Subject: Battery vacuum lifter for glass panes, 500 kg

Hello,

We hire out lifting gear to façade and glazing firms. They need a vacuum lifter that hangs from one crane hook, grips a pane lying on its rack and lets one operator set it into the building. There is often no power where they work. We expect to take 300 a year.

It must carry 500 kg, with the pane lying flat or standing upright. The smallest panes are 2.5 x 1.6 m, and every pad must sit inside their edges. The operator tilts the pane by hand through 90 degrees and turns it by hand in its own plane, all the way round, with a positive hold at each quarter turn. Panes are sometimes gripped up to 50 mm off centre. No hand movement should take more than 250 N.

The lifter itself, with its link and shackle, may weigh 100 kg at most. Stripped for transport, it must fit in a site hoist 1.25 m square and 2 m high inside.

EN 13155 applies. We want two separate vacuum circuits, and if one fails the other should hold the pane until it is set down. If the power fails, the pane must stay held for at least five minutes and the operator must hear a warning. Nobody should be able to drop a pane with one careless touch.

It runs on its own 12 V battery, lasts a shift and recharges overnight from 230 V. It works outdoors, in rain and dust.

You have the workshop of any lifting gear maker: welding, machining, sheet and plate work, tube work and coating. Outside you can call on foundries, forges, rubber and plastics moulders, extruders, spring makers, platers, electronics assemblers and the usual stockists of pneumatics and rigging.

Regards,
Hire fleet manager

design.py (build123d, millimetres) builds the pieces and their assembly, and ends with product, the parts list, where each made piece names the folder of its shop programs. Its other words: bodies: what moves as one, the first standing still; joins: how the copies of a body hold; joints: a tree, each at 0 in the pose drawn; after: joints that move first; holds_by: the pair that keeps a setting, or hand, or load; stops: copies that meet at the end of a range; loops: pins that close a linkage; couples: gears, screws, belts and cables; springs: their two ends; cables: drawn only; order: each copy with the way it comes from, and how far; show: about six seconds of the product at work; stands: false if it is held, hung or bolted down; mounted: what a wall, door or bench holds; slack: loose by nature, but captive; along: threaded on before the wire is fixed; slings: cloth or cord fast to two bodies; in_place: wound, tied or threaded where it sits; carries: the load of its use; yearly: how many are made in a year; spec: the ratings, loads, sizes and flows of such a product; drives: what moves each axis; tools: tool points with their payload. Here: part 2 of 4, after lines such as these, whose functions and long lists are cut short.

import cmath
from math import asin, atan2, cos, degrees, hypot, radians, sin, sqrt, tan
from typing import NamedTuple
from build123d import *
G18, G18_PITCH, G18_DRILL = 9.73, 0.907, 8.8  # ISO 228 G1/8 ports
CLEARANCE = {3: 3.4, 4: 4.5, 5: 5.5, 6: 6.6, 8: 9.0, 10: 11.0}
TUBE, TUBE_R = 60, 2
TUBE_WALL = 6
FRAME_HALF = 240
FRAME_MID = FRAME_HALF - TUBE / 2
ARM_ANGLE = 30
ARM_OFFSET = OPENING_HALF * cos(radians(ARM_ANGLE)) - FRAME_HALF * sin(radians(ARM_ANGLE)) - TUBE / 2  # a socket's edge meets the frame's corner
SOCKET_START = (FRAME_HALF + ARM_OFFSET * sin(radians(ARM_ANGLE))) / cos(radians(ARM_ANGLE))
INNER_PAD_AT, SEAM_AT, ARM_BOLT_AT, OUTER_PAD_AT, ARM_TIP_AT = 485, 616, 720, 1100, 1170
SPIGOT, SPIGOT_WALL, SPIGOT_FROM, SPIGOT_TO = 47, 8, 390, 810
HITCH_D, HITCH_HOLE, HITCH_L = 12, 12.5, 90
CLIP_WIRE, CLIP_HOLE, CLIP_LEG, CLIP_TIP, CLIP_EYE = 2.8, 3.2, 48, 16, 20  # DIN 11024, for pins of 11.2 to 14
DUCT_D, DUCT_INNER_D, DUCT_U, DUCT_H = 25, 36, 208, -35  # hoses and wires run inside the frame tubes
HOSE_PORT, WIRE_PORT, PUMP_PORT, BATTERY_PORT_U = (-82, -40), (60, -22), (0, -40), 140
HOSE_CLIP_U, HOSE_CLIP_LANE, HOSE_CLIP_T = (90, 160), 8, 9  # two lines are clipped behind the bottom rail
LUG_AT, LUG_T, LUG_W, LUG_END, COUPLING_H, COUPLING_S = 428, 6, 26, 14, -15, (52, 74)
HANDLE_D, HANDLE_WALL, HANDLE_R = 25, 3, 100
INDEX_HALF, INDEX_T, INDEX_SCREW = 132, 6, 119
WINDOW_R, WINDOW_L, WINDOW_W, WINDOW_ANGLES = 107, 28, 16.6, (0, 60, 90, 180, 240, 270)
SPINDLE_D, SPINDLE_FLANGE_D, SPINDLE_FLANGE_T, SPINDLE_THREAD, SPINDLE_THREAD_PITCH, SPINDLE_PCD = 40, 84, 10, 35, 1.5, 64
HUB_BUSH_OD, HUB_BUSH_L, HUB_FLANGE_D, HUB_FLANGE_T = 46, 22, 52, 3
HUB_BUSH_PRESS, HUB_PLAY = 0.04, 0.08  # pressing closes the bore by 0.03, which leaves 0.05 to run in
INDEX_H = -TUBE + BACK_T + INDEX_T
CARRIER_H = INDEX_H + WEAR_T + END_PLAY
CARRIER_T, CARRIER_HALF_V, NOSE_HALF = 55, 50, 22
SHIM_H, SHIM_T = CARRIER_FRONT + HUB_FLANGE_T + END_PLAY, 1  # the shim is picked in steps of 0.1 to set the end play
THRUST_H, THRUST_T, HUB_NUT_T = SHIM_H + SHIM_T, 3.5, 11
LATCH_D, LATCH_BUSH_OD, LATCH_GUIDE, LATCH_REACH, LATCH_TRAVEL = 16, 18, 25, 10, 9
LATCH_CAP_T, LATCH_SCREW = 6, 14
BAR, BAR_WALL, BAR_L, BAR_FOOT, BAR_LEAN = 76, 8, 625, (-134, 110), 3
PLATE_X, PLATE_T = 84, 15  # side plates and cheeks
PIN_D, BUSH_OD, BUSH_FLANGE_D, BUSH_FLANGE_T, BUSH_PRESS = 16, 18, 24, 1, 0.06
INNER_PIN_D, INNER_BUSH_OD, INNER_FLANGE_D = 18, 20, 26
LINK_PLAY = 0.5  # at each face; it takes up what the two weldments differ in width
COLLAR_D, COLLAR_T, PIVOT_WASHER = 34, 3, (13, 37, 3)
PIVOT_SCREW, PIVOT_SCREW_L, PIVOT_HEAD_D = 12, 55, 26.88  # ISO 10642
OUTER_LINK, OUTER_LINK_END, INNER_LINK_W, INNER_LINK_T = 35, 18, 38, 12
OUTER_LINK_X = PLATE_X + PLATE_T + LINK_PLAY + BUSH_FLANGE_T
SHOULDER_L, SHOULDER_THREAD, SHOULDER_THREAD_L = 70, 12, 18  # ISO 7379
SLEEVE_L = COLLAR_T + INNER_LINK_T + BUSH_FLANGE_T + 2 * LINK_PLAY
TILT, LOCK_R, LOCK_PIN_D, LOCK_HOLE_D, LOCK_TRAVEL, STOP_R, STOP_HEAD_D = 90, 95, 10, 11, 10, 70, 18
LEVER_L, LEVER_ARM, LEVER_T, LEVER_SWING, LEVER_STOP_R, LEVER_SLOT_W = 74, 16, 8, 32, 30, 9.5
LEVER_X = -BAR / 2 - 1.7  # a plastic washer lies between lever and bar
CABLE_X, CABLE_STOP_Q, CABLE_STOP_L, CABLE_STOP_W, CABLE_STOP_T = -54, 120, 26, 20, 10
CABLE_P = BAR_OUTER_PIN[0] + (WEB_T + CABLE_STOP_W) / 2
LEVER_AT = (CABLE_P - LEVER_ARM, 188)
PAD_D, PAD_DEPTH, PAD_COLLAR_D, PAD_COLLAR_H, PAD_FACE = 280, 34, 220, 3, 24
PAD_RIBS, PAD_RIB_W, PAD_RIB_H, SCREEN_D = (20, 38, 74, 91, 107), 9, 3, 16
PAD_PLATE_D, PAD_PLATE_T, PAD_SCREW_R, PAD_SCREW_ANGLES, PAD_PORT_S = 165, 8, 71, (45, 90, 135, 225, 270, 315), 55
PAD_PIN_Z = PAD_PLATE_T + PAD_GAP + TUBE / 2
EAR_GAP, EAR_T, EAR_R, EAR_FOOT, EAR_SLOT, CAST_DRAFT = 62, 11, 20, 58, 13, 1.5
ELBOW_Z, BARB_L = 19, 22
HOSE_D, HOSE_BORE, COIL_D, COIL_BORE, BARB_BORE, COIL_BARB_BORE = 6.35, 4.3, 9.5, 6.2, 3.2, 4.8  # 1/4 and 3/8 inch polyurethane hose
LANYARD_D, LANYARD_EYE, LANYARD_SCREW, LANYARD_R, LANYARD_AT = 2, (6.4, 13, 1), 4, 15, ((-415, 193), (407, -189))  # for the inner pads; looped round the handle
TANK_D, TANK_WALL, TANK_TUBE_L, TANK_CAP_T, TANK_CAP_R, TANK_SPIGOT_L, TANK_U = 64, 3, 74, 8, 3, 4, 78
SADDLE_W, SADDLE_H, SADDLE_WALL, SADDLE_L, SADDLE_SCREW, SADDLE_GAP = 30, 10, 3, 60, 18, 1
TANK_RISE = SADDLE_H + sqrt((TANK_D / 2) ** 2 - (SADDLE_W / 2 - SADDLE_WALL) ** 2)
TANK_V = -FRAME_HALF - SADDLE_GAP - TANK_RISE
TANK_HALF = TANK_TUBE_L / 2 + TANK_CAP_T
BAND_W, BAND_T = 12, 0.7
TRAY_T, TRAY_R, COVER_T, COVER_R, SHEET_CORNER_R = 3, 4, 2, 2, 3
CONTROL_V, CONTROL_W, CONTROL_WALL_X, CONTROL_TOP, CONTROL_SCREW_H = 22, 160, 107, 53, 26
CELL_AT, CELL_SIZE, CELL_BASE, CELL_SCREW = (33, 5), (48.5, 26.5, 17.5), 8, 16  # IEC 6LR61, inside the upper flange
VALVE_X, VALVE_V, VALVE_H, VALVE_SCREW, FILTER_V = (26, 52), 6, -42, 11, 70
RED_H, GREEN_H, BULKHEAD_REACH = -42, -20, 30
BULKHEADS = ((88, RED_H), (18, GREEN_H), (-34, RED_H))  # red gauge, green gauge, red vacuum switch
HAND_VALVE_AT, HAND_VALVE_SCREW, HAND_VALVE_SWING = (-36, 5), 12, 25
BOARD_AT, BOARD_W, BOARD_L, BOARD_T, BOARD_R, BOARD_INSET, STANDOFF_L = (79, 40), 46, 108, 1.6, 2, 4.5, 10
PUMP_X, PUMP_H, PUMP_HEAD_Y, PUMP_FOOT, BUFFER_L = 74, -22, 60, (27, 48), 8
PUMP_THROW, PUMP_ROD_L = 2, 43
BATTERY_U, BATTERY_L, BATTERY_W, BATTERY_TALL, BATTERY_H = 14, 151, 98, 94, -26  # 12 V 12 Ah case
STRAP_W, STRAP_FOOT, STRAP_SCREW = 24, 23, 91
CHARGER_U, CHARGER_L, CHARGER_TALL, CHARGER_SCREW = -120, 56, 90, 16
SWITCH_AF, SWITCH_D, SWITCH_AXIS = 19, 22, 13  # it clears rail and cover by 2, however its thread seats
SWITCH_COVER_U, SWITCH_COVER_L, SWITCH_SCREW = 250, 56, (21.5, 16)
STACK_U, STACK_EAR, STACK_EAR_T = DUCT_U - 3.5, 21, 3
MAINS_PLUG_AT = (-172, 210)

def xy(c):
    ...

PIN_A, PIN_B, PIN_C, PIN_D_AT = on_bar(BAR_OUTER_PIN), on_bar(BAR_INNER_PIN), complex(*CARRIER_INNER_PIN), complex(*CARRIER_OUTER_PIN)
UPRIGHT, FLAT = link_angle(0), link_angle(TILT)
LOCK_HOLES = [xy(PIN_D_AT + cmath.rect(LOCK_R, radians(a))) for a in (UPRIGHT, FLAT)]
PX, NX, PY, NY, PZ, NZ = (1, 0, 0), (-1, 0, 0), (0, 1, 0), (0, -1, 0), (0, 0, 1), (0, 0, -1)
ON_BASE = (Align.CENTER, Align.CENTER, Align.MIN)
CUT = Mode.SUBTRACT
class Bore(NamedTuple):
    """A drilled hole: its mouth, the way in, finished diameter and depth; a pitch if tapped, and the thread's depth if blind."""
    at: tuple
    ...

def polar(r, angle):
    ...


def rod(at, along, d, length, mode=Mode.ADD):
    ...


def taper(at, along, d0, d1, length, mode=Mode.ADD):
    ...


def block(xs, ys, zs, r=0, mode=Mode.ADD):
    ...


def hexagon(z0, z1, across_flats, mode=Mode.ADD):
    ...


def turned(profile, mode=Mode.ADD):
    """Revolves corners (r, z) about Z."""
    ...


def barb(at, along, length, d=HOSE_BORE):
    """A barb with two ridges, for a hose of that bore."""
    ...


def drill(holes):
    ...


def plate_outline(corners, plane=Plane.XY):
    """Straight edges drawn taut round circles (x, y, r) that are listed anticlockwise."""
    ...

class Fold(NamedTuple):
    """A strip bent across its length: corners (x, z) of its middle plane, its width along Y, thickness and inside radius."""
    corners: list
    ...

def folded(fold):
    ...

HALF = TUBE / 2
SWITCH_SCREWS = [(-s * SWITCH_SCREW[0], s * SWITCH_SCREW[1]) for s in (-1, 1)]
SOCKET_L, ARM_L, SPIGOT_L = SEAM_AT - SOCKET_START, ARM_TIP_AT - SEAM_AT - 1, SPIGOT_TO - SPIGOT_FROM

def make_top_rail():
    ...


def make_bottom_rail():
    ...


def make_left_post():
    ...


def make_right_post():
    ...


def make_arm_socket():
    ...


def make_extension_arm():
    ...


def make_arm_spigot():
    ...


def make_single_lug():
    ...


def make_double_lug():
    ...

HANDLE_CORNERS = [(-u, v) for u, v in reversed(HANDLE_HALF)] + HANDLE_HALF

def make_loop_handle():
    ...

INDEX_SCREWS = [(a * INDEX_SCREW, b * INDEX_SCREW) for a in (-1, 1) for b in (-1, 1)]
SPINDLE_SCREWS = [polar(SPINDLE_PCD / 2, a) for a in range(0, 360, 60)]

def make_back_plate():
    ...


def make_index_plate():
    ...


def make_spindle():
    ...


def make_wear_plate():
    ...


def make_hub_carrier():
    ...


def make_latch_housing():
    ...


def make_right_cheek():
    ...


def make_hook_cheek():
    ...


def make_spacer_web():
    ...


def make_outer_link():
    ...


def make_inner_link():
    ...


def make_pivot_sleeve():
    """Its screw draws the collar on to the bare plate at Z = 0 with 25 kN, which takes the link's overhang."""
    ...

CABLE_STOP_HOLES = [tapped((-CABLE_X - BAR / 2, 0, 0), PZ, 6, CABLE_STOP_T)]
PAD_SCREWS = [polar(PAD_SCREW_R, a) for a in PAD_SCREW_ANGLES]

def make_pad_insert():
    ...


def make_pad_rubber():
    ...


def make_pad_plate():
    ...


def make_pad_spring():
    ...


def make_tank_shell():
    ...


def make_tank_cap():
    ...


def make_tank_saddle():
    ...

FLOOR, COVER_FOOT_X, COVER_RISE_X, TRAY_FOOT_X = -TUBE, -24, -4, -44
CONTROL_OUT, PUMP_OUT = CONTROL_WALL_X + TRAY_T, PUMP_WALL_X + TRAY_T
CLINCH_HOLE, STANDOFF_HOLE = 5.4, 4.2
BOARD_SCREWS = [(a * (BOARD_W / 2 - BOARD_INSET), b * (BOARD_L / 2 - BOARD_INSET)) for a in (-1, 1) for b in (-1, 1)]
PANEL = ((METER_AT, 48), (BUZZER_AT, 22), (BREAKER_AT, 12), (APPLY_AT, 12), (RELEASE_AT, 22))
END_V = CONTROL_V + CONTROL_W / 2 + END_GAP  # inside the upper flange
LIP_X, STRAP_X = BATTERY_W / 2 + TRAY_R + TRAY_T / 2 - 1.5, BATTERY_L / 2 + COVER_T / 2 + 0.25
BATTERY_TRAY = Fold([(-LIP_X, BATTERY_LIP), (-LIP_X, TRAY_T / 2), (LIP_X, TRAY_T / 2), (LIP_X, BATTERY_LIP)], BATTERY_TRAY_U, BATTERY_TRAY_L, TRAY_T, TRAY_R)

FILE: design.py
STRAP_PAD, STRAP_PAD_X = 2.4, 60  # a 3 mm rubber pad, squeezed, near each leg
BATTERY_STRAP = Fold([(-STRAP_X - STRAP_FOOT, 1), (-STRAP_X, 1), (-STRAP_X, BATTERY_TALL + STRAP_PAD + 1), (STRAP_X, BATTERY_TALL + STRAP_PAD + 1), (STRAP_X, 1), (STRAP_X + STRAP_FOOT, 1)],
                     0, STRAP_W, COVER_T, COVER_R)
SWITCH_X, SWITCH_TOP = SWITCH_AXIS + COVER_T / 2, 2 * SWITCH_AXIS + COVER_T / 2
SWITCH_COVER = Fold([(-HALF + 2, 1), (-SWITCH_X, 1), (-SWITCH_X, SWITCH_TOP), (SWITCH_X, SWITCH_TOP), (SWITCH_X, 1), (HALF - 2, 1)], 0, SWITCH_COVER_L, COVER_T, COVER_R)
CHARGER_SCREWS = [(BATTERY_W / 2 - 10, CHARGER_U + s * CHARGER_SCREW) for s in (-1, 1)]


def make_battery_tray():
    """X is toward the operator, Y along the rail."""
    with BuildPart() as part:
        folded(BATTERY_TRAY)
        drill(Bore((0, BATTERY_U + s * STRAP_SCREW, 0), PZ, CLEARANCE[6], TRAY_T) for s in (-1, 1))
        drill(Bore((*p, 0), PZ, CLEARANCE[4], TRAY_T) for p in CHARGER_SCREWS)
    return part.part


def make_battery_strap():
    with BuildPart() as part:
        folded(BATTERY_STRAP)
        drill(Bore((s * STRAP_SCREW, 0, 0), PZ, CLEARANCE[6], COVER_T) for s in (-1, 1))
    return part.part


SWITCH_COVER_HOLES = [Bore((*p, 0), PZ, CLEARANCE[4], COVER_T) for p in SWITCH_SCREWS]


def make_switch_cover():
    with BuildPart() as part:
        folded(SWITCH_COVER)
        drill(SWITCH_COVER_HOLES)
    return part.part


def make_relay_board():
    with BuildPart() as part:
        block((-BOARD_W / 2, BOARD_W / 2), (-BOARD_L / 2, BOARD_L / 2), (0, BOARD_T), BOARD_R)
        drill(Bore((*p, 0), PZ, 3.2, BOARD_T) for p in BOARD_SCREWS)
    return part.part


# ---------------------------------------------------------------- standard fasteners

CAP_HEAD = {4: (7, 3), 5: (8.5, 4), 6: (10, 5), 8: (13, 6), 12: (18, 10)}  # ISO 4762: head, key
BUTTON_HEAD = {4: (7.6, 2.2, 2.5), 5: (9.5, 2.75, 3), 6: (10.5, 3.3, 4)}  # ISO 7380: head, height, key
HEX_HEAD = {8: (13, 5.3), 10: (16, 6.4)}  # ISO 4017: flats, height
LOCK_NUT = {8: (13, 6.8, 9.2), 10: (16, 8.4, 11.4), 12: (18, 10.8, 14.4)}  # ISO 7040: flats, hexagon, height
WASHER = {5: (5.3, 10, 1), 8: (8.4, 16, 1.6), 12: (13, 24, 2.5)}  # ISO 7089


def shank(d, length):
    return [(0, -length), (d / 2 - 0.5, -length), (d / 2, 0.5 - length)]


def make_cap_screw(d, length):
    head, key = CAP_HEAD[d]
    with BuildPart() as part:
        turned([*shank(d, length), (d / 2, 0), (head / 2, 0), (head / 2, 0.9 * d), (head / 2 - 0.1 * d, d), (0, d)])
        hexagon(0.45 * d, d, key, CUT)
    return part.part


def make_button_screw(d, length):
    head, tall, key = BUTTON_HEAD[d]
    with BuildPart() as part:
        turned([*shank(d, length), (d / 2, 0), (head / 2, 0), (head / 2, 0.15 * tall), (0.42 * head, 0.55 * tall), (0.26 * head, tall), (0, tall)])
        hexagon(0.35 * tall, tall, key, CUT)
    return part.part


def make_hex_bolt(d, length):
    with BuildPart() as part:
        turned([*shank(d, length), (d / 2, 0), (0, 0)])
        hexagon(0, HEX_HEAD[d][1], HEX_HEAD[d][0])
    return part.part


def make_pivot_screw():
    with BuildPart() as part:
        turned([*shank(PIVOT_SCREW, PIVOT_SCREW_L), (PIVOT_SCREW / 2, (PIVOT_SCREW - PIVOT_HEAD_D) / 2), (PIVOT_HEAD_D / 2, 0), (0, 0)])
        hexagon(-4.4, 0, 8, CUT)
    return part.part


def make_board_screw():
    with BuildPart() as part:
        turned([*shank(3, 6), (1.5, 0), (2.8, 0), (2.8, 1.1), (1.6, 2.4), (0, 2.4)])
    return part.part


def make_shoulder_bolt(length):
    with BuildPart() as part:
        turned([*shank(SHOULDER_THREAD, length + SHOULDER_THREAD_L), (SHOULDER_THREAD / 2, -length), (PIN_D / 2 - 0.025, -length), (PIN_D / 2 - 0.025, 0), (12, 0), (12, 10), (11, 11), (0, 11)])
        hexagon(5, 11, 8, CUT)
    return part.part


def make_lock_nut(d):
    flats, body, tall = LOCK_NUT[d]
    with BuildPart() as part:
        hexagon(0, body, flats)
        taper((0, 0, body), PZ, 0.94 * flats, 0.8 * flats, tall - body)
        rod((0, 0, 0), PZ, d, tall, CUT)
    return part.part


def make_thin_nut(d, flats, tall):
    with BuildPart() as part:
        hexagon(0, tall, flats)
        rod((0, 0, 0), PZ, d, tall, CUT)
    return part.part


def make_ring(bore, outside, tall):
    with BuildPart() as part:
        rod((0, 0, 0), PZ, outside, tall)
        rod((0, 0, 0), PZ, bore, tall, CUT)
    return part.part


def make_ring_nut(d, outside, tall):
    with BuildPart() as part:
        add(make_ring(d, outside, tall))
        with PolarLocations(outside / 2, 4):
            Box(3, outside / 9, tall, align=ON_BASE, mode=CUT)
    return part.part


def make_clinch_nut():
    with BuildPart() as part:
        turned([(2, -0.9), (CLINCH_HOLE / 2, -0.9), (CLINCH_HOLE / 2, 0), (3.95, 0), (3.95, 2), (2, 2)])
    return part.part


def make_flanged_bush(bore, outside, length, flange_d, flange_t, press=BUSH_PRESS):
    """The flange stands on Z = 0, the body points to -Z; it is pressed into an H7 bore."""
    seat = (outside + press) / 2
    with BuildPart() as part:
        turned([(bore / 2, -length), (seat - 0.5, -length), (seat, 0.5 - length), (seat, 0), (flange_d / 2, 0), (flange_d / 2, flange_t), (bore / 2, flange_t)])
    return part.part


EAR_OUTSIDE = EAR_GAP / 2 + EAR_T - 0.8


def clip_depth(half):
    return 2 * half + CLIP_WIRE / 2 + 0.7


def make_hitch_clip():
    """R-clip: its straight leg lies along X through the pin, its other leg springs over it."""
    r = HITCH_D / 2 + CLIP_WIRE / 2 - 0.05
    with BuildPart() as part:
        with BuildLine() as path:
            leg = Line((-CLIP_TIP, 0), (CLIP_LEG - CLIP_TIP, 0))
            loop = JernArc(leg @ 1, (1, 0), CLIP_EYE / 2, -230)
            neck = TangentArc(loop @ 1, polar(r, -40), tangent=loop % 1)
            ThreePointArc(neck @ 1, (0, -r), polar(r, -130))
        for edge in path.edges():
            with BuildSketch(Plane(edge @ 0, z_dir=edge % 0)):
                Circle(CLIP_WIRE / 2)
            sweep(path=edge)
    return part.part


def make_hitch_pin():
    with BuildPart() as part:
        turned([(0, -HITCH_L), (4.5, -HITCH_L), (HITCH_D / 2 - 0.05, 2 - HITCH_L), (HITCH_D / 2 - 0.05, 0), (8.5, 0), (8.5, 3), (4, 4), (4, 11), (0, 11)])
        for half in (HALF, EAR_OUTSIDE):
            rod((-HITCH_D, 0, -clip_depth(half)), PX, CLIP_HOLE, 2 * HITCH_D, CUT)
        with Locations(Plane((0, 0, 20), x_dir=PZ, z_dir=PY)):
            Torus(12.5, 1.2)
    return part.part


# ---------------------------------------------------------------- bought units

LINK_WIRE, LINK_W, LINK_L, SHACKLE_WIRE, SHACKLE_BOW = 18, 75, 135, 19, 51


def make_lifting_link():
    """Oblong master link; the origin is where the spool lies in it."""
    with BuildPart() as part:
        with BuildSketch(), Locations((0, LINK_L / 2)):
            SlotOverall(LINK_L + 2 * LINK_WIRE, LINK_W + 2 * LINK_WIRE, rotation=90)
            SlotOverall(LINK_L, LINK_W, rotation=90, mode=CUT)
        extrude(amount=LINK_WIRE / 2, both=True)
        fillet(part.edges().group_by(Axis.Z)[0] + part.edges().group_by(Axis.Z)[-1], LINK_WIRE / 2 - 0.5)
    return part.part


def make_shackle():
    """Bow shackle; the origin is where it bears in the link."""
    r, eye, pin = (SHACKLE_BOW + SHACKLE_WIRE) / 2, 26, 86
    with BuildPart() as part:
        with BuildLine() as path:
            neck = polar(r, 25)
            bow = ThreePointArc((-neck[0], neck[1] + r - SHACKLE_WIRE / 2), (0, -SHACKLE_WIRE / 2), (neck[0], neck[1] + r - SHACKLE_WIRE / 2))
            for end, side in ((0, -1), (1, 1)):
                TangentArc(bow @ end, (side * eye, pin - 8), tangent=(bow % end) * side)
        with BuildSketch(Plane(path.wire() @ 0, z_dir=path.wire() % 0)):
            Circle(SHACKLE_WIRE / 2)
        sweep(path=path.wire())
        for side in (-1, 1):
            rod((side * (eye - 11), pin, 0), (side, 0, 0), 44, 22)
        rod((-eye - 13, pin, 0), PX, 22, 2 * eye + 34)
    return part.part


def make_handle_cap():
    with BuildPart() as part:
        turned([(0, 0), (HANDLE_D / 2 - 0.35, 0), (HANDLE_D / 2 - 0.35, -20), (HANDLE_D / 2 + 1.5, -20), (HANDLE_D / 2 + 1.5, 0.5), (HANDLE_D / 2, 2), (0, 2)])
    return part.part


def make_lever_knob():
    with BuildPart() as part:
        with BuildSketch(Plane.XZ):
            with BuildLine():
                Polyline((0, 36), (0, -LEVER_T), (4, -LEVER_T), (4, 0), (7, 0))
                Spline((7, 0), (10.5, 9), (14, 22), (0, 36), tangents=((0.3, 1), (-1, 0)))
            make_face()
        revolve(axis=Axis.Z)
    return part.part


def make_lock_body():
    with BuildPart() as part:
        rod((0, 0, 0), NZ, 16, 33)
        hexagon(0, 8, 19)
        rod((0, 0, -33), PZ, LOCK_PIN_D + 0.06, 41, CUT)
        rod((0, 0, -16), PZ, 12.6, LOCK_TRAVEL + 4, CUT)
    return part.part


def make_lock_plunger():
    reach = OUTER_LINK + BUSH_FLANGE_T + LINK_PLAY + LOCK_TRAVEL - 1.5
    with BuildPart() as part:
        turned([*shank(LOCK_PIN_D, reach), (LOCK_PIN_D / 2, -16), (6.2, -16), (6.2, -12), (LOCK_PIN_D / 2, -12), (LOCK_PIN_D / 2, 8.1), (9, 8.1), (9, 22), (7, 24), (0, 24)])
        rod((-30, 0, 19), PX, 7, 60)
    return part.part


ADJUSTER_L = 22


def make_cable_adjuster():
    with BuildPart() as part:
        rod((0, 0, -6), PZ, 6, 14)
        hexagon(0, 3, 10)  # lock nut
        hexagon(8, 12, 9)
        rod((0, 0, 12), PZ, 8, ADJUSTER_L - 12)
        rod((0, 0, -6), PZ, 2.5, ADJUSTER_L, CUT)
        rod((0, 0, ADJUSTER_L), NZ, 5.2, 8, CUT)
    return part.part


def make_cable_stud():
    with BuildPart() as part:
        rod((0, 0, 0), NZ, 4, 6)
    return part.part


def make_cable_nipple():
    with BuildPart() as part:
        rod((0, 0, 0), NZ, 6, LEVER_T - 1)
        hexagon(0, 10, 9)
    return part.part


def make_grommet():
    r = DUCT_D / 2
    with BuildPart() as part:
        turned([(r - 1.5, -TUBE_WALL - 3), (r - 0.4, -TUBE_WALL - 3), (r + 0.5, -TUBE_WALL - 0.2), (r, -TUBE_WALL - 0.2), (r, 0), (r + 2, 0), (r + 2, 1.5), (r - 1.5, 1.5)])
    return part.part


def make_band_clamp():
    def loop(grow):
        return plate_outline([(0, 0, TANK_D / 2 + grow), *((TANK_RISE, s * SADDLE_W / 2, 0.05 + grow) for s in (-1, 1))])
    with BuildPart() as part:
        extrude(loop(BAND_T), BAND_W / 2, both=True)
        rod((-TANK_D / 2 - 4, -9, 0), PY, 9, 18)
        rod((-TANK_D / 2 - 4, -14, 0), PY, 7, 5)
        extrude(loop(0), BAND_W / 2, both=True, mode=CUT)
    return part.part


def make_hose_clip():
    """Holds a hose down on each side of its screw."""
    with BuildPart() as part:
        block((-6, 6), (-HOSE_CLIP_LANE - 6, HOSE_CLIP_LANE + 6), (0, HOSE_CLIP_T), 2)
        for y in (-HOSE_CLIP_LANE, HOSE_CLIP_LANE):
            rod((-6, y, HOSE_D / 2 + 0.3), PX, HOSE_D + 0.4, 12, CUT)
            block((-6, 6), (y - HOSE_D / 2 + 0.3, y + HOSE_D / 2 - 0.3), (0, HOSE_D / 2), mode=CUT)
        rod((0, 0, 0), PZ, CLEARANCE[4], HOSE_CLIP_T, CUT)
        rod((0, 0, 2), PZ, 8, HOSE_CLIP_T, CUT)
    return part.part


def make_pad_screen():
    with BuildPart() as part:
        rod((0, 0, 0), NZ, SCREEN_D, 1)
        with GridLocations(3, 3, 3, 3):
            Box(2, 2, 4, mode=CUT)
    return part.part


def fitting(height, barbs, hose=HOSE_BORE, bore=BARB_BORE, flats=6):
    """A brass fitting on a G1/8 stud that points to -Z; barbs: (root, direction, length)."""
    with BuildPart() as part:
        rod((0, 0, 0), NZ, G18, 7)
        hexagon(0, flats, 13)
        rod((0, 0, 6), PZ, 11, height - 6)
        for root, way, length in barbs:
            barb(root, way, length, hose)
        rod((0, 0, -7), PZ, 4.8, height + 5, CUT)
        for root, way, length in barbs:
            rod(root, way, bore, length, CUT)
    return part.part


TEE_Z, TWIN_Z, FORK = 12, (12, 21), 5


def make_pad_elbow():
    """Its hexagon stands out of the pad plate, where a spanner reaches it."""
    return fitting(ELBOW_Z + 6, [((0, 0, ELBOW_Z), PX, BARB_L)], COIL_BORE, COIL_BARB_BORE + 0.1, PAD_PLATE_T + 6)


def make_elbow():
    return fitting(ELBOW_Z + 5, [((0, 0, ELBOW_Z), PX, BARB_L)])


def make_tee():
    return fitting(TEE_Z + 5, [((0, 0, TEE_Z), way, BARB_L) for way in (PX, NX)])


def make_twin_elbow():
    return fitting(TWIN_Z[1] + 5, [((0, 0, z), PX, BARB_L) for z in TWIN_Z])


def make_y_piece():
    with BuildPart() as part:
        rod((0, 0, 0), NZ, G18, 7)
        hexagon(0, 6, 13)
        block((-FORK - 4, FORK + 4), (-4.5, 4.5), (6, 14), 3)
        for x in (-FORK, FORK):
            barb((x, 0, 14), PZ, BARB_L - 8)
            rod((x, 0, 10), PZ, BARB_BORE, BARB_L, CUT)
        rod((-FORK - 1, 0, 10), PX, 4.4, 2 * FORK + 2, CUT)
        rod((0, 0, -7), PZ, 4.8, 17, CUT)
    return part.part


STACK_PORT, STACK_RISE, STACK_BARB = 20, 30, 24


def make_switch_tee():
    """Stands along Z; the switch screws in along X at the origin's height."""
    with BuildPart() as part:
        rod((0, 0, -7), PZ, 14, STACK_RISE + 13)
        rod((0, 0, 0), PX, 13, STACK_PORT)
        block((-STACK_EAR - 5, -12), (-5, 5), (-SWITCH_AXIS, STACK_EAR_T - SWITCH_AXIS), 2)  # mounting foot
        block((-15, -5), (-4, 4), (2 - SWITCH_AXIS, -2))
        rod((-STACK_EAR, 0, -SWITCH_AXIS), PZ, CLEARANCE[4], STACK_EAR_T, CUT)
        barb((0, 0, -7), NZ, 16)
        barb((0, 0, STACK_RISE), PX, STACK_BARB)
        rod((0, 0, -23), PZ, BARB_BORE, STACK_RISE + 25, CUT)
        for z in (0, STACK_RISE):
            rod((0, 0, z), PX, BARB_BORE - 0.1, STACK_BARB, CUT)
        rod((STACK_PORT, 0, 0), NX, G18, 10, CUT)
    return part.part


def make_bulkhead_elbow():
    """Passes a wall along X, whose outer face is X = 0; the gauge port looks up."""
    with BuildPart() as part:
        rod((0, 0, 0), NX, 16, 10)
        rod((0, 0, 0), PX, 20, 4)
        rod((4, 0, 0), PX, 14, BULKHEAD_REACH - 8)
        block((BULKHEAD_REACH - 8, BULKHEAD_REACH + 8), (-8, 8), (-8, 11), 2)
        rod((-10, 0, 0), PX, 5, BULKHEAD_REACH + 13, CUT)
        rod((-10, 0, 0), PX, G18, 10, CUT)
        rod((BULKHEAD_REACH, 0, 11), NZ, G18, 10, CUT)
    return part.part


COUPLING_BACK, COUPLING_TIP = LUG_T + 14, 52


def make_coupling():
    with BuildPart() as part:
        barb((0, 0, -LUG_T), NZ, COUPLING_BACK - LUG_T)
        hexagon(0, 6, 14)
        turned([(0, -LUG_T), (G18 / 2, -LUG_T), (G18 / 2, 0), (6.5, 0), (6.5, 14), (8.5, 14), (8.5, 19), (7.8, 20), (7.8, 24), (8.5, 25), (8.5, 30), (0, 30)])
        rod((0, 0, -COUPLING_BACK), PZ, BARB_BORE, 50, CUT)
        rod((0, 0, 16), PZ, 7, 14, CUT)
    return part.part


def make_coupling_plug():
    with BuildPart() as part:
        rod((0, 0, 16), PZ, 7, 14)
        hexagon(30, 36, 11)
        barb((0, 0, 36), PZ, COUPLING_TIP - 36, COIL_BORE)
        rod((0, 0, 16), PZ, COIL_BARB_BORE, COUPLING_TIP, CUT)
    return part.part


def make_vacuum_gauge():
    with BuildPart() as part:
        block((-6, 6), (-6, 6), (0, 7))
        turned([(0, -7), (G18 / 2, -7), (G18 / 2, 7), (19, 7), (20.5, 8.5), (20.5, 22), (21.5, 22), (21.5, 28), (20, 30), (18, 30), (18, 26), (0, 26)])
    return part.part


def make_gauge_dial():
    with BuildPart() as part:
        rod((0, 0, 26), PZ, 36, 1)
        with Locations((0, 0, 27)):
            with PolarLocations(14.5, 11, -45, 297):
                Box(4, 0.7, 0.6, mode=CUT)
            with PolarLocations(5, 1, 225):
                Box(18, 1.2, 1.6)
    return part.part


SWITCH_L, TAB_L = 40, 7


def tabs(z, way, spacing, pairs=1):
    """Flat terminals; each takes an insulated receptacle."""
    with Locations((0, 0, z + way * TAB_L / 2)), GridLocations(spacing / pairs, 0, 2 * pairs, 1):
        Box(0.8, 4.8, TAB_L)


def make_vacuum_switch():
    with BuildPart() as part:
        rod((0, 0, 0), NZ, G18, 7)
        hexagon(0, 10, SWITCH_AF)
        rod((0, 0, 10), PZ, SWITCH_D, SWITCH_L - 10)
        tabs(SWITCH_L, 1, 8, 2)
    return part.part


VALVE_PORT_Z, VALVE_TOP_Z, VALVE_HALF, CHECK_L = VALVE_H - FLOOR, 62, 18, 36


def push_in(at, along, length=6):
    """A push-in port for 6.35 mm hose."""
    rod(at, along, 10.5, length)
    rod(Vector(at) + Vector(along) * length, -Vector(along), 6.4, length, CUT)


def make_solenoid_valve():
    with BuildPart() as part:
        block((-11, 11), (-VALVE_HALF, VALVE_HALF), (0, 27), 1)
        rod((0, 0, 27), PZ, 12, VALVE_TOP_Z - 21)
        push_in((0, VALVE_HALF, VALVE_PORT_Z), PY)
        push_in((0, 0, VALVE_TOP_Z), PY, 14)
        rod((0, VALVE_HALF, 6.5), PY, 9, 10)  # filtered vent, through which the pump draws air while it blows off
        rod((0, -VALVE_HALF, VALVE_PORT_Z), PY, G18, 10, CUT)
        rod((0, -VALVE_HALF, VALVE_PORT_Z), PY, 4, 2 * VALVE_HALF, CUT)
        for y in (-VALVE_SCREW, VALVE_SCREW):
            rod((0, y, 0), PZ, 4, 8, CUT)
    return part.part


def make_valve_coil():
    with BuildPart() as part:
        block((-11, 11), (-16, 12), (27, 54), 3)
        rod((0, 0, 27), PZ, 12, 27, CUT)
        with Locations((0, -11, 0)):
            for x in (-3, 3):
                with Locations((x, 0, 54)):
                    Box(0.8, 4.8, TAB_L, align=ON_BASE)
    return part.part


def make_check_valve():
    with BuildPart() as part:
        rod((0, 0, 0), NZ, G18, 7)
        hexagon(0, CHECK_L - 14, 14)
        barb((0, 0, CHECK_L - 14), PZ, 14)
        rod((0, 0, -7), PZ, BARB_BORE, CHECK_L + 7, CUT)
    return part.part


FILTER_D, FILTER_HALF = 19, 28


def make_line_filter():
    r = FILTER_D / 2
    half = [(3.2, FILTER_HALF), (5.5, FILTER_HALF), (5.5, 25), (8, 24), (r + 0.5, 19), (r + 0.5, 16), (r, 16)]
    with BuildPart() as part:
        turned([*half, *((x, -z) for x, z in reversed(half))])
    return part.part


def make_filter_clip():
    with BuildPart() as part:
        block((-7, 7), (-15, 15), (0, 8))
        for y in (-15, 10):
            block((-11.5, 11.5), (y, y + 5), (6, VALVE_PORT_Z + 3.5))
        rod((0, -15, VALVE_PORT_Z), PY, FILTER_D, 30, CUT)
        rod((0, 0, 0), PZ, 4, 8, CUT)
    return part.part


HAND_VALVE_PIVOT, HAND_VALVE_HALF, LEVER_SWITCH = (-14, -27), 16, (-20, 0, 19)
HAND_VALVE_PORTS = [(-12, 20, z) for z in (9, -9)]  # red, green


def make_hand_valve():
    """Its mounting face is X = 0."""
    with BuildPart() as part:
        block((-24, 0), (-20, 20), (-HAND_VALVE_HALF, HAND_VALVE_HALF), 1)
        block((LEVER_SWITCH[0], -4), (-10, 10), (HAND_VALVE_HALF, HAND_VALVE_HALF + 6))  # a switch that closes with the valve
        with Locations(Plane(LEVER_SWITCH, x_dir=PY, z_dir=NX)):
            tabs(0, 1, 6)
        block((-21, -7), (-33, -20), (-8, 8))
        block((-21, -7), (-33, -20), (-4.1, 4.1), mode=CUT)
        rod((*HAND_VALVE_PIVOT, -8), PZ, 4, 16)
        push_in((-24, -10, 0), NX)
        rod((-24, 8, 0), NX, 9, 10)  # silencer
        for at in HAND_VALVE_PORTS:
            rod(at, NY, G18, 10, CUT)
        for y in (-HAND_VALVE_SCREW, HAND_VALVE_SCREW):
            rod((0, y, 0), NX, 4, 8, CUT)
    return part.part


def make_hand_valve_lever():
    with BuildPart() as part:
        extrude(plate_outline([(0, 0, 6), (-5, -44, 2), (5, -44, 2)]), 4, both=True)
        rod((0, 0, -4), PZ, 4.1, 8, CUT)
    return part.part


def panel_unit(d, depth, front, pairs=1):
    """A round unit whose threaded body passes the panel toward -Z; front: corners (r, z) of what shows."""
    with BuildPart() as part:
        turned([(0, -depth), (d / 2, -depth), (d / 2, 0), *front])
        tabs(-depth, -1, 6, pairs)
    return part.part


PANEL_DEPTH = 20


def make_battery_gauge():
    with BuildPart() as part:
        add(panel_unit(48, PANEL_DEPTH, [(26.5, 0), (26.5, 3), (24.5, 5), (22.5, 5), (22.5, 3), (0, 3)]))
        with Locations((0, -10, 3)), PolarLocations(24, 7, 54, 84):
            Box(5, 1, 1, mode=CUT)
        block((-0.6, 0.6), (-10, 10), (3, 4))
    return part.part


def make_buzzer():
    return panel_unit(22, PANEL_DEPTH, [(15.5, 0), (15.5, 7), (13, 10), (2, 10), (2, 6), (0, 6)])


def make_release_button():
    """Its cap lies 3 below the rim of its shroud."""
    return panel_unit(22, PANEL_DEPTH, [(13.5, 0), (13.5, 12), (12.5, 13), (10, 13), (10, 7), (9.5, 7), (9.5, 9), (0, 10)])


def make_breaker():
    return panel_unit(12, PANEL_DEPTH, [(8, 0), (8, 2.5), (4.5, 2.5), (4.5, 7), (1.6, 7), (2.4, 19), (0, 20)])


def make_apply_button():
    return panel_unit(12, PANEL_DEPTH, [(7, 0), (7, 2), (4, 2), (4, 5), (0, 5.5)], 2)


def make_alarm_cell():
    length, width, thick = CELL_SIZE
    with BuildPart() as part:
        Box(length - 2, width, thick, align=ON_BASE)
        fillet(part.edges().filter_by(Axis.X), 2)
        for y, d in ((-6.4, 5.7), (6.4, 8.4)):  # snap terminals
            rod((length / 2 - 1, y, thick / 2), PX, d, 2)
    return part.part


def make_cell_holder():
    """Two sprung lips close over the cell; its contacts and leads are at +X."""
    length, width, thick = CELL_SIZE
    top = CELL_BASE + thick
    with BuildPart() as part:
        block((-length / 2 - 1, length / 2 + 3), (-width / 2 - 1.6, width / 2 + 1.6), (0, CELL_BASE))
        for xs in ((-length / 2 - 1, 0.9 - length / 2), (length / 2 + 1, length / 2 + 3)):
            block(xs, (-width / 2, width / 2), (CELL_BASE, top))
        for side in (-1, 1):
            block((-10, 10), sorted((side * (width / 2 + 0.1), side * (width / 2 + 1.6))), (CELL_BASE, top + 1.5))
            block((-10, 10), sorted((side * (width / 2 - 0.7), side * (width / 2 + 1.6))), (top - 0.3, top + 1.5))
            rod((side * CELL_SCREW, 0, 0), PZ, 4, CELL_BASE - 1, CUT)
    return part.part


TERMINALS = [(14 - BATTERY_L / 2, s * 34) for s in (-1, 1)]


def make_battery():
    with BuildPart() as part:
        block((-BATTERY_L / 2, BATTERY_L / 2), (-BATTERY_W / 2, BATTERY_W / 2), (0, BATTERY_TALL), 3)
        chamfer(part.edges().group_by(Axis.Z)[0], 2)
        for x, y in TERMINALS:
            block((x - 0.4, x + 0.4), (y - 3.2, y + 3.2), (BATTERY_TALL, BATTERY_TALL + 6))
    return part.part


BOOT_H, FUSE_OUT = 14, 24


def terminal_boot(reach):
    """An insulated receptacle that is pushed on a battery tab; its leads leave so far along X."""
    with BuildPart() as part:
        block((-6, reach + 6), (-7, 7), (0, BOOT_H), 2)
        block((-0.37, 0.37), (-3.2, 3.2), (0, 7), mode=CUT)
    return part.part


def make_fuse_holder():
    return terminal_boot(FUSE_OUT)


def make_terminal_boot():
    return terminal_boot(0)


def make_charger():
    """X is toward the operator."""
    with BuildPart() as part:
        block((-BATTERY_W / 2, BATTERY_W / 2), (-CHARGER_L / 2, CHARGER_L / 2), (0, CHARGER_TALL), 4)
        chamfer(part.edges().group_by(Axis.Z)[-1] + part.edges().group_by(Axis.Z)[0], 2)
        for x, y in CHARGER_SCREWS:
            rod((x, y - CHARGER_U, 0), PZ, 4, 8, CUT)
    return part.part


def make_charger_band():
    """A worm-drive band round the charger's two shells."""
    with BuildPart() as part:
        zs = ((CHARGER_TALL - BAND_W) / 2, (CHARGER_TALL + BAND_W) / 2)
        block((-BATTERY_W / 2 - BAND_T, BATTERY_W / 2 + BAND_T), (-CHARGER_L / 2 - BAND_T, CHARGER_L / 2 + BAND_T), zs, 4 + BAND_T)
        rod((14, -CHARGER_L / 2 - 4, CHARGER_TALL / 2), PX, 9, 18)
        rod((32, -CHARGER_L / 2 - 4, CHARGER_TALL / 2), PX, 7, 5)
        block((-BATTERY_W / 2, BATTERY_W / 2), (-CHARGER_L / 2, CHARGER_L / 2), zs, 4, CUT)
    return part.part


PLUG_D, PLUG_AXIS, PLUG_TAIL = 16, 16, 24


def make_mains_plug():
    with BuildPart() as part:
        turned([(0, -PLUG_TAIL), (5, -PLUG_TAIL), (PLUG_D / 2, -10), (PLUG_D / 2, 10), (13, 24), (13, 42), (0, 42)])
        for x in (-9.5, 9.5):  # CEE 7/16 pins
            rod((x, 0, 42), PZ, 4, 19)
    return part.part


def make_plug_clip():
    with BuildPart() as part:
        block((-9, 9), (-PLUG_D / 2 - 1.5, PLUG_D / 2 + 1.5), (0, PLUG_AXIS + 3))
        rod((-9, 0, PLUG_AXIS), PX, PLUG_D, 18, CUT)
        block((-9, 9), (-4.5, 4.5), (2, PLUG_AXIS), mode=CUT)
        rod((0, 0, 0), PZ, CLEARANCE[4], 2, CUT)
    return part.part


def make_pump_buffer():
    with BuildPart() as part:
        rod((0, 0, 0), PZ, 12, BUFFER_L)
        rod((0, 0, BUFFER_L), PZ, 4, 6)
        rod((0, 0, 0), PZ, 4, 6, CUT)
    return part.part


# Twin-head diaphragm pump: the shaft lies along Y, the heads stand toward +Z
PUMP_DECK, PUMP_PORT_Z, PUMP_BOSS, PUMP_BEARING_Y, PUMP_END = PUMP_ROD_L - 1, 60, 27, 33, 92
PUMP_BASE = FLOOR + BUFFER_L - PUMP_H
# A head sweeps 5.6 cm3 and leaves 1.3 at top dead centre, so that it can draw 80 kPa
PUMP_BORE, RETAINER_D, RETAINER_T, DIAPHRAGM_T, PUMP_GAP, VALVE_PLATE_TOP = 50, 34, 2.5, 2, 0.5, 53
PUMP_ROOF = PUMP_DECK + DIAPHRAGM_T + RETAINER_T + PUMP_THROW + PUMP_GAP


def make_pump_motor():
    with BuildPart() as part:
        rod((0, -30, 0), PY, 56, 60)
        rod((0, -30, 0), PY, 44, 60, CUT)
    return part.part


def make_pump_rotor():
    with BuildPart() as part:
        rod((0, -PUMP_HEAD_Y - 8, 0), PY, 7.96, 2 * PUMP_HEAD_Y + 16)
        rod((0, 0.1 - PUMP_BEARING_Y, 0), PY, 11, 2 * PUMP_BEARING_Y - 0.2)
        rod((0, -22, 0), PY, 42, 36)  # armature
        rod((0, 14, 0), PY, 18, 12)  # commutator
        for side in (-1, 1):
            rod((side * PUMP_THROW, side * PUMP_HEAD_Y - 2.5, 0), PY, 12.96, 5)
            for y in (-4.6, 2.6):
                rod((side * PUMP_THROW, side * PUMP_HEAD_Y + y, 0), PY, 15, 2)
    return part.part


def make_pump_crankcase():
    with BuildPart() as part:
        rod((0, 30, 0), PY, 58, PUMP_END - 30)
        rod((0, PUMP_HEAD_Y, 0), PZ, 57, 30)
        block((-36, 36), (PUMP_HEAD_Y - 35, PUMP_HEAD_Y + 35), (30, PUMP_DECK), 22)
        block((-PUMP_FOOT[0] - 6, PUMP_FOOT[0] + 6), (PUMP_FOOT[1] - 6, PUMP_FOOT[1] + 6), (PUMP_BASE, -18))
        rod((0, PUMP_BEARING_Y + 7, 0), PY, 50, PUMP_END, CUT)
        rod((0, PUMP_HEAD_Y + 2, 0), PZ, 46, PUMP_DECK, CUT)
        rod((0, PUMP_HEAD_Y, 33), PZ, PUMP_BORE, PUMP_DECK, CUT)
        rod((0, PUMP_BEARING_Y, 0), PY, 22, 7, CUT)
        rod((0, 30, 0), PY, 14, 3, CUT)
        for x in (-PUMP_FOOT[0], PUMP_FOOT[0]):
            rod((x, PUMP_FOOT[1], PUMP_BASE), PZ, 4, 8, CUT)
    return part.part


def make_pump_end_cap():
    with BuildPart() as part:
        rod((0, 0, 0), PZ, 56, 3)
        with GridLocations(8, 0, 5, 1):
            Box(3, 28, 8, mode=CUT)
    return part.part


def make_pump_rod():
    with BuildPart() as part:
        rod((0, -2.5, 0), PY, 28, 5)
        block((-5, 5), (-2.4, 2.4), (0, PUMP_DECK - 3))
        rod((0, 0, PUMP_DECK - 3), PZ, 34, 3)
        rod((0, 0, PUMP_DECK), PZ, 8, 2)
        rod((0, -2.5, 0), PY, 22, 5, CUT)
    return part.part


def make_pump_retainer():
    with BuildPart() as part:
        rod((0, 0, 0), PZ, RETAINER_D, RETAINER_T)
        with Locations((0, 0, RETAINER_T)), PolarLocations(12, 4, 45):
            Cylinder(2.5, 1, mode=CUT)
    return part.part


def make_pump_valve_plate():
    with BuildPart() as part:
        rod((0, 0, PUMP_ROOF), PZ, RETAINER_D + 2 * PUMP_GAP, VALVE_PLATE_TOP - PUMP_ROOF)
        for x in (-9, 9):
            rod((x, 0, 0), PZ, 6, VALVE_PLATE_TOP, CUT)
    return part.part


def make_pump_flap():
    with BuildPart() as part:
        block((-4, 4), (-6, 12), (0, 0.3), 3)
    return part.part


def make_pump_head():
    with BuildPart() as part:
        block((-36, 36), (-35, 35), (PUMP_DECK, 53), 22)
        taper((0, 0, 53), PZ, 46, 42, 15)
        rod((0, 0, PUMP_PORT_Z), NX, 15, PUMP_BOSS)
        rod((0, -PUMP_BOSS, PUMP_PORT_Z), PY, 14, 2 * PUMP_BOSS)
        for angle in (30, 60, 120, 150, 210, 240, 300, 330):
            rod((*polar(33, angle), 53), PZ, 6, 2.5)
        rod((0, 0, PUMP_DECK), PZ, 58, DIAPHRAGM_T, CUT)
        rim, neck = PUMP_DECK + DIAPHRAGM_T, RETAINER_D / 2 + PUMP_GAP  # the roof follows the raised diaphragm
        turned([(0, rim), (PUMP_BORE / 2, rim), (PUMP_BORE / 2, rim + PUMP_GAP), (neck, rim + PUMP_THROW + PUMP_GAP), (neck, VALVE_PLATE_TOP), (0, VALVE_PLATE_TOP)], CUT)
        block((-16, -5), (-8, 8), (53, 65), mode=CUT)
        block((-3, 14), (-13, 13), (53, 65), mode=CUT)
        rod((-PUMP_BOSS, 0, PUMP_PORT_Z), PX, G18, 12, CUT)
    return part.part


def make_pump_exhaust():
    gap = PUMP_HEAD_Y - PUMP_BOSS
    with BuildPart() as part:
        rod((0, -gap, 0), PY, 10, 2 * gap)
        barb((0, 0, 0), NX, BARB_L)
        rod((0, -gap, 0), PY, 6, 2 * gap, CUT)
        rod((0, 0, 0), NX, BARB_BORE, BARB_L, CUT)
    return part.part


# ---------------------------------------------------------------- places

def aim(at, z, x=None):
    return Location(Plane(at, z_dir=z, x_dir=x) if x else Plane(at, z_dir=z))


def point(place, *at):
    return [round(c, 3) for c in (place * Pos(*at)).position]


def heading(place, way):
    return [round(c, 5) for c in ((place * Pos(*way)).position - place.position).normalized()]


HUB_Z = OUTER_PAD_AT * sin(radians(ARM_ANGLE)) + ARM_OFFSET * cos(radians(ARM_ANGLE)) + PAD_D / 2
FACE = Pos(0, 0, HUB_Z) * Rot(90, 0, 0)
SIDE = Pos(0, 0, HUB_Z) * Location(Plane.YZ)
ON_BAR = SIDE * Pos(*BAR_FOOT) * Rot(0, 0, -BAR_LEAN)
FLIP = Rot(180, 0, 0)
SIDES = (1, -1)  # right, left

# Arms: upper right, upper left, lower left, lower right. X runs outward on the tube's middle; hand is the side of Y on which rail and hoses lie.
ARM_HANDS = (1, -1, 1, -1)
ARMS = [FACE * Rot(0, 0, a) * Pos(0, hand * ARM_OFFSET, -HALF) for a, hand in zip((ARM_ANGLE, 180 - ARM_ANGLE, 180 + ARM_ANGLE, -ARM_ANGLE), ARM_HANDS)]
PAD_SEATS = [(0, OUTER_PAD_AT), (1, OUTER_PAD_AT), (2, OUTER_PAD_AT), (3, OUTER_PAD_AT), (1, INNER_PAD_AT), (3, INNER_PAD_AT)]
PAD_CIRCUITS = ("green", "red", "red", "green", "green", "red")
PADS = [ARMS[k] * Pos(r, 0, -PAD_PIN_Z) * Rot(0, 0, 90 - 90 * ARM_HANDS[k]) for k, r in PAD_SEATS]
PAD_ELBOWS = [ARMS[k] * Pos(r, ARM_HANDS[k] * PAD_PORT_S, -PAD_PIN_Z) * Rot(0, 0, 180) for k, r in PAD_SEATS]
HITCH_SEATS = [*((k, r, EAR_OUTSIDE) for k, r in PAD_SEATS), (0, INNER_PAD_AT, HALF), (2, INNER_PAD_AT, HALF)]

HITCH_PINS = [ARMS[k] * aim((r, -ARM_HANDS[k] * s, 0), (0, -ARM_HANDS[k], 0), PX) for k, r, s in HITCH_SEATS]
HITCH_CLIPS = [ARMS[k] * Pos(r, ARM_HANDS[k] * (clip_depth(s) - s), 0) * Rot(90, 0, 0) for k, r, s in HITCH_SEATS]
ARM_BOLTS = [arm * aim((ARM_BOLT_AT, hand * HALF, 0), (0, hand, 0), PX) for arm, hand in zip(ARMS, ARM_HANDS)]
LUGS = [arm * aim((LUG_AT, hand * HALF, COUPLING_H + HALF), PX, (0, hand, 0)) for arm, hand in zip(ARMS, ARM_HANDS)]
COUPLINGS = [LUGS[k] * Pos(COUPLING_S[r == INNER_PAD_AT] - HALF, 0, LUG_T) for k, r in PAD_SEATS]
HANDLE = FACE * Pos(0, 0, HANDLE_D / 2)
HANDLE_ENDS = [HANDLE * aim(HANDLE_CORNERS[a], Vector(HANDLE_CORNERS[a]) - Vector(HANDLE_CORNERS[b])) for a, b in ((0, 1), (-1, -2))]
GROMMETS = [*(FACE * aim((a * DUCT_U, b * FRAME_HALF, DUCT_H), (0, b, 0)) for a in SIDES for b in SIDES), FACE * aim((BATTERY_PORT_U, FRAME_HALF, -HALF), PY),
            *(FACE * aim((s * FRAME_HALF, *port), (s, 0, 0)) for s, port in ((1, HOSE_PORT), (1, WIRE_PORT), (-1, PUMP_PORT)))]

CARRIER = FACE * Pos(0, 0, CARRIER_H)
LATCH = CARRIER * Pos(0, WINDOW_R, LATCH_GUIDE)
LATCH_CAP = CARRIER * Pos(0, WINDOW_R, CARRIER_T)
LEVER = ON_BAR * Pos(*LEVER_AT, LEVER_X - LEVER_T)
CABLE_STOP = ON_BAR * aim((CABLE_P, CABLE_STOP_Q, -BAR / 2), PY, NZ)
ADJUSTERS = [LATCH_CAP * Pos(0, 0, LATCH_CAP_T), CABLE_STOP * Pos(*CABLE_STOP_HOLES[0].at) * FLIP]


def across(at, x, side, inward=False):
    """On a pivot at y + iz, x from the middle; Z points outward unless inward."""
    return SIDE * aim((*xy(at), side * x), (0, 0, -side if inward else side), PX)


def link(foot, head, x, t, side):
    return SIDE * Pos(*xy(foot), side * (x + t / 2) - t / 2) * Rot(0, 0, degrees(cmath.phase(head - foot)))


INNER_LINK_X = PLATE_X - SLEEVE_L + LINK_PLAY
OUTER_PINS, INNER_PINS = [(p, s) for s in SIDES for p in (PIN_A, PIN_D_AT)], [(p, s) for s in SIDES for p in (PIN_B, PIN_C)]
LOCKS = [across(complex(*LOCK_HOLES[0]), OUTER_LINK_X + OUTER_LINK, s) * Rot(0, 0, s * UPRIGHT) for s in SIDES]

TANKS = [FACE * aim((u, TANK_V, -HALF), PX, PY) for u in (-TANK_U, TANK_U)]  # red, green
SADDLES = [FACE * aim((u, -FRAME_HALF - SADDLE_GAP, -HALF), NY, PX) for u in (-TANK_U, TANK_U)]
TANK_YS = [FACE * aim((s * (TANK_U + TANK_HALF), TANK_V, -HALF), (s, 0, 0), PZ) for s in (-1, 1)]
TANK_TWINS = [FACE * aim((s * (TANK_U - TANK_HALF), TANK_V, -HALF), (-s, 0, 0), way) for s, way in ((-1, (0, sin(radians(30)), -cos(radians(30)))), (1, NZ))]

HOSE_CLIPS = [FACE * aim((u, -FRAME_MID, -TUBE), NZ, PX) for u in HOSE_CLIP_U]

CONTROL = FACE * Pos(FRAME_HALF, 0, 0)
PUMP_BOX = FACE * Rot(0, 0, 180) * Pos(FRAME_HALF, 0, 0)
VALVES = [CONTROL * Pos(x, VALVE_V, FLOOR) for x in VALVE_X]  # red, green
FILTERS = [CONTROL * aim((x, FILTER_V, VALVE_H), PY) for x in VALVE_X]
WALL_ELBOWS = [CONTROL * Pos(CONTROL_OUT, *p) for p in BULKHEADS]
WALL_TEES = [elbow * aim((-10, 0, 0), NX, PY) for elbow in WALL_ELBOWS]
WALL_PORTS = [elbow * Pos(BULKHEAD_REACH, 0, 11) for elbow in WALL_ELBOWS]
HAND_VALVE = CONTROL * Pos(CONTROL_WALL_X, *HAND_VALVE_AT)
CHECKS = [*(valve * aim((0, -VALVE_HALF, VALVE_PORT_Z), NY) for valve in VALVES), *(HAND_VALVE * aim(at, PY, PX) for at in HAND_VALVE_PORTS)]
CELL_HOLDER = CONTROL * aim((CELL_AT[0], END_V, CELL_AT[1]), NY, PX)
METER, BUZZER, BREAKER, APPLY, RELEASE = [CONTROL * Pos(*p, CONTROL_TOP) for p, _ in PANEL]
BEHIND_PANEL = Pos(0, 0, -COVER_T) * FLIP
BOARD = CONTROL * Pos(*BOARD_AT, CONTROL_TOP - STANDOFF_L) * Rot(0, 180, 0)
PUMP = PUMP_BOX * Pos(PUMP_X, 0, PUMP_H)
PUMP_HEADS = [PUMP * Pos(0, s * PUMP_HEAD_Y, 0) for s in SIDES]
PUMP_RODS = [head * Pos(s * PUMP_THROW, 0, 0) * Rot(0, -s * degrees(asin(PUMP_THROW / PUMP_ROD_L)), 0) for head, s in zip(PUMP_HEADS, SIDES)]
PUMP_INLETS = [head * aim((-PUMP_BOSS, 0, PUMP_PORT_Z), NX, (0, -s, 0)) for head, s in zip(PUMP_HEADS, SIDES)]
PUMP_EXHAUST = PUMP * Pos(0, 0, PUMP_PORT_Z)
TOP_TRAY = FACE * aim((0, FRAME_HALF, BATTERY_H), PY, PZ)
BATTERY = FACE * aim((BATTERY_U, FRAME_HALF + TRAY_T, BATTERY_H), PY, PX)
CHARGER = TOP_TRAY * Pos(0, CHARGER_U, TRAY_T)
SWITCH_HOOD = FACE * aim((SWITCH_COVER_U, FRAME_HALF, -HALF), PY, PZ)
STACK = FACE * aim((STACK_U, FRAME_HALF + SWITCH_AXIS, -HALF), PY, PX)
VACUUM_SWITCHES = [WALL_PORTS[2], STACK * aim((STACK_PORT, 0, 0), PX, PY)]  # red, green
PLUG_CLIP = FACE * Pos(*MAINS_PLUG_AT, 0)
MAINS_PLUG = PLUG_CLIP * aim((0, 0, PLUG_AXIS), NX, PY)

if __name__ == "__main__":
    socket, arm, spigot, single_lug, double_lug, cap = make_arm_socket(), make_extension_arm(), make_arm_spigot(), make_single_lug(), make_double_lug(), make_handle_cap()
    hook_cheek, web, outer_link, inner_link, sleeve = make_hook_cheek(), make_spacer_web(), make_outer_link(), make_inner_link(), make_pivot_sleeve()
    rubber, insert, pad_plate, pad_spring, screen = make_pad_rubber(), make_pad_insert(), make_pad_plate(), make_pad_spring(), make_pad_screen()
    tank_shell, tank_cap, saddle, band = make_tank_shell(), make_tank_cap(), make_tank_saddle(), make_band_clamp()
    m4, m5_short, m5, m6_short, m6, m6_long = (make_button_screw(*size) for size in ((4, 8), (5, 8), (5, 10), (6, 10), (6, 12), (6, 16)))
    cap_m4, cap_m6, cap_m8, cap_m12 = (make_cap_screw(*size) for size in ((4, 12), (6, 16), (8, 20), (12, 12)))
    washers, nuts = {d: make_ring(*size) for d, size in WASHER.items()}, {d: make_lock_nut(d) for d in LOCK_NUT}
    hub_bush = make_flanged_bush(SPINDLE_D, HUB_BUSH_OD, HUB_BUSH_L, HUB_FLANGE_D, HUB_FLANGE_T, HUB_BUSH_PRESS)
    long_bush = make_flanged_bush(PIN_D, BUSH_OD, 16, BUSH_FLANGE_D, BUSH_FLANGE_T)
    short_bush = make_flanged_bush(INNER_PIN_D, INNER_BUSH_OD, 11, INNER_FLANGE_D, BUSH_FLANGE_T)
    pivot_washer = make_ring(*PIVOT_WASHER)
    shoulder_bolt, pivot_screw, arm_bolt, hitch_pin = make_shoulder_bolt(SHOULDER_L), make_pivot_screw(), make_hex_bolt(10, 75), make_hitch_pin()
    hitch_clip, pad_elbow, hose_clip, lanyard_eye = make_hitch_clip(), make_pad_elbow(), make_hose_clip(), make_ring(*LANYARD_EYE)
    lock_body, lock_plunger, adjuster, grommet, clinch = make_lock_body(), make_lock_plunger(), make_cable_adjuster(), make_grommet(), make_clinch_nut()
    elbow, tee, twin, y_piece, coupling, plug = make_elbow(), make_tee(), make_twin_elbow(), make_y_piece(), make_coupling(), make_coupling_plug()
    valve, coil, check, line_filter, clip = make_solenoid_valve(), make_valve_coil(), make_check_valve(), make_line_filter(), make_filter_clip()
    bulkhead, gauge, dial, switch = make_bulkhead_elbow(), make_vacuum_gauge(), make_gauge_dial(), make_vacuum_switch()
    wall_nut, nut_22, nut_12 = make_thin_nut(16, 19, 5), make_ring_nut(22, 29, 5), make_thin_nut(12, 14, 3)
    standoff, board_screw, buffer, pad = make_ring(3, STANDOFF_HOLE, STANDOFF_L), make_board_screw(), make_pump_buffer(), Cylinder(10, 3, align=ON_BASE)
    crankcase, end_cap, pump_rod, retainer, head = make_pump_crankcase(), make_pump_end_cap(), make_pump_rod(), make_pump_retainer(), make_pump_head()
    motor_bearing, rod_bearing, diaphragm, valve_plate, flap = make_ring(8, 22, 7), make_ring(13, 22, 5), make_ring(8, 58, DIAPHRAGM_T), make_pump_valve_plate(), make_pump_flap()

    assembly = Compound(children=[
        FACE * Pos(0, 0, -TUBE) * make_back_plate(),  # Back plate-1
        FACE * Pos(0, FRAME_MID, -HALF) * make_top_rail(),  # Top rail-1
        FACE * Rot(0, 0, 180) * Pos(0, FRAME_MID, -HALF) * make_bottom_rail(),  # Bottom rail-1
        FACE * Pos(FRAME_MID, 0, -HALF) * Rot(0, 0, 90) * make_right_post(),  # Right post-1
        FACE * Pos(-FRAME_MID, 0, -HALF) * Rot(0, 0, 270) * make_left_post(),  # Left post-1
        *[place * Rot(90 - 90 * hand, 0, 0) * Pos(SOCKET_START, 0, 0) * socket for place, hand in zip(ARMS, ARM_HANDS)],  # Arm socket
        *[place * single_lug for place in LUGS[0::2]],  # Single lug
        *[place * double_lug for place in LUGS[1::2]],  # Double lug
        HANDLE * make_loop_handle(),  # Loop handle-1
        *[place * cap for place in HANDLE_ENDS],  # Handle cap
        *[place * grommet for place in GROMMETS],  # Grommet
        *[place * Pos(ARM_TIP_AT - ARM_L, 0, 0) * arm for place in ARMS],  # Extension arm
        *[place * Pos(SPIGOT_FROM, 0, 0) * spigot for place in ARMS],  # Arm spigot
        *[place * arm_bolt for place in ARM_BOLTS],  # Arm bolt
        *[place * Pos(0, 0, -TUBE) * FLIP * nuts[10] for place in ARM_BOLTS],  # Arm nut
        *[place * hitch_pin for place in HITCH_PINS],  # Hitch pin
        *[place * hitch_clip for place in HITCH_CLIPS],  # Hitch clip
        *[place * rubber for place in PADS],  # Pad rubber
        *[place * insert for place in PADS],  # Pad insert
        *[place * pad_plate for place in PADS],  # Pad plate
        *[place * Pos(*p, PAD_PLATE_T + LANYARD_EYE[2] * (k > 3 and p == PAD_SCREWS[LANYARD_SCREW])) * cap_m6 for k, place in enumerate(PADS) for p in PAD_SCREWS],  # Pad screw
        *[place * Pos(*PAD_SCREWS[LANYARD_SCREW], PAD_PLATE_T) * lanyard_eye for place in PADS[4:]],  # Lanyard eye
        *[place * pad_spring for place in PADS],  # Pad spring
        *[place * Pos(0, PAD_PORT_S, 3 - PAD_FACE) * screen for place in PADS],  # Pad screen
        *[place * pad_elbow for place in PAD_ELBOWS],  # Pad elbow
        *[place * coupling for place in COUPLINGS],  # Quick coupling
        *[place * plug for place in COUPLINGS],  # Coupling plug
        FACE * Pos(0, 0, INDEX_H - INDEX_T) * make_index_plate(),  # Index plate-1
        *[FACE * Pos(*p, INDEX_H) * m6_long for p in INDEX_SCREWS],  # Index screw
        FACE * Pos(0, 0, -TUBE) * make_spindle(),  # Spindle-1
        *[FACE * Pos(*p, -TUBE - SPINDLE_FLANGE_T) * FLIP * cap_m8 for p in SPINDLE_SCREWS],  # Spindle screw
        FACE * Pos(0, 0, INDEX_H) * make_wear_plate(),  # Wear plate-1
        FACE * Pos(0, 0, SHIM_H) * make_ring(SPINDLE_D + 0.1, 50, SHIM_T),  # Hub shim-1
        FACE * Pos(0, 0, THRUST_H) * make_ring(SPINDLE_THREAD + 0.1, 52, THRUST_T),  # Thrust washer-1
        FACE * Pos(0, 0, THRUST_H + THRUST_T) * make_ring_nut(SPINDLE_THREAD, 52, HUB_NUT_T),  # Spindle nut-1
        CARRIER * make_hub_carrier(),  # Hub carrier-1
        CARRIER * Pos(0, WINDOW_R) * make_latch_housing(),  # Latch housing-1
        SIDE * Pos(0, 0, PLATE_X) * make_right_cheek(),  # Right cheek-1
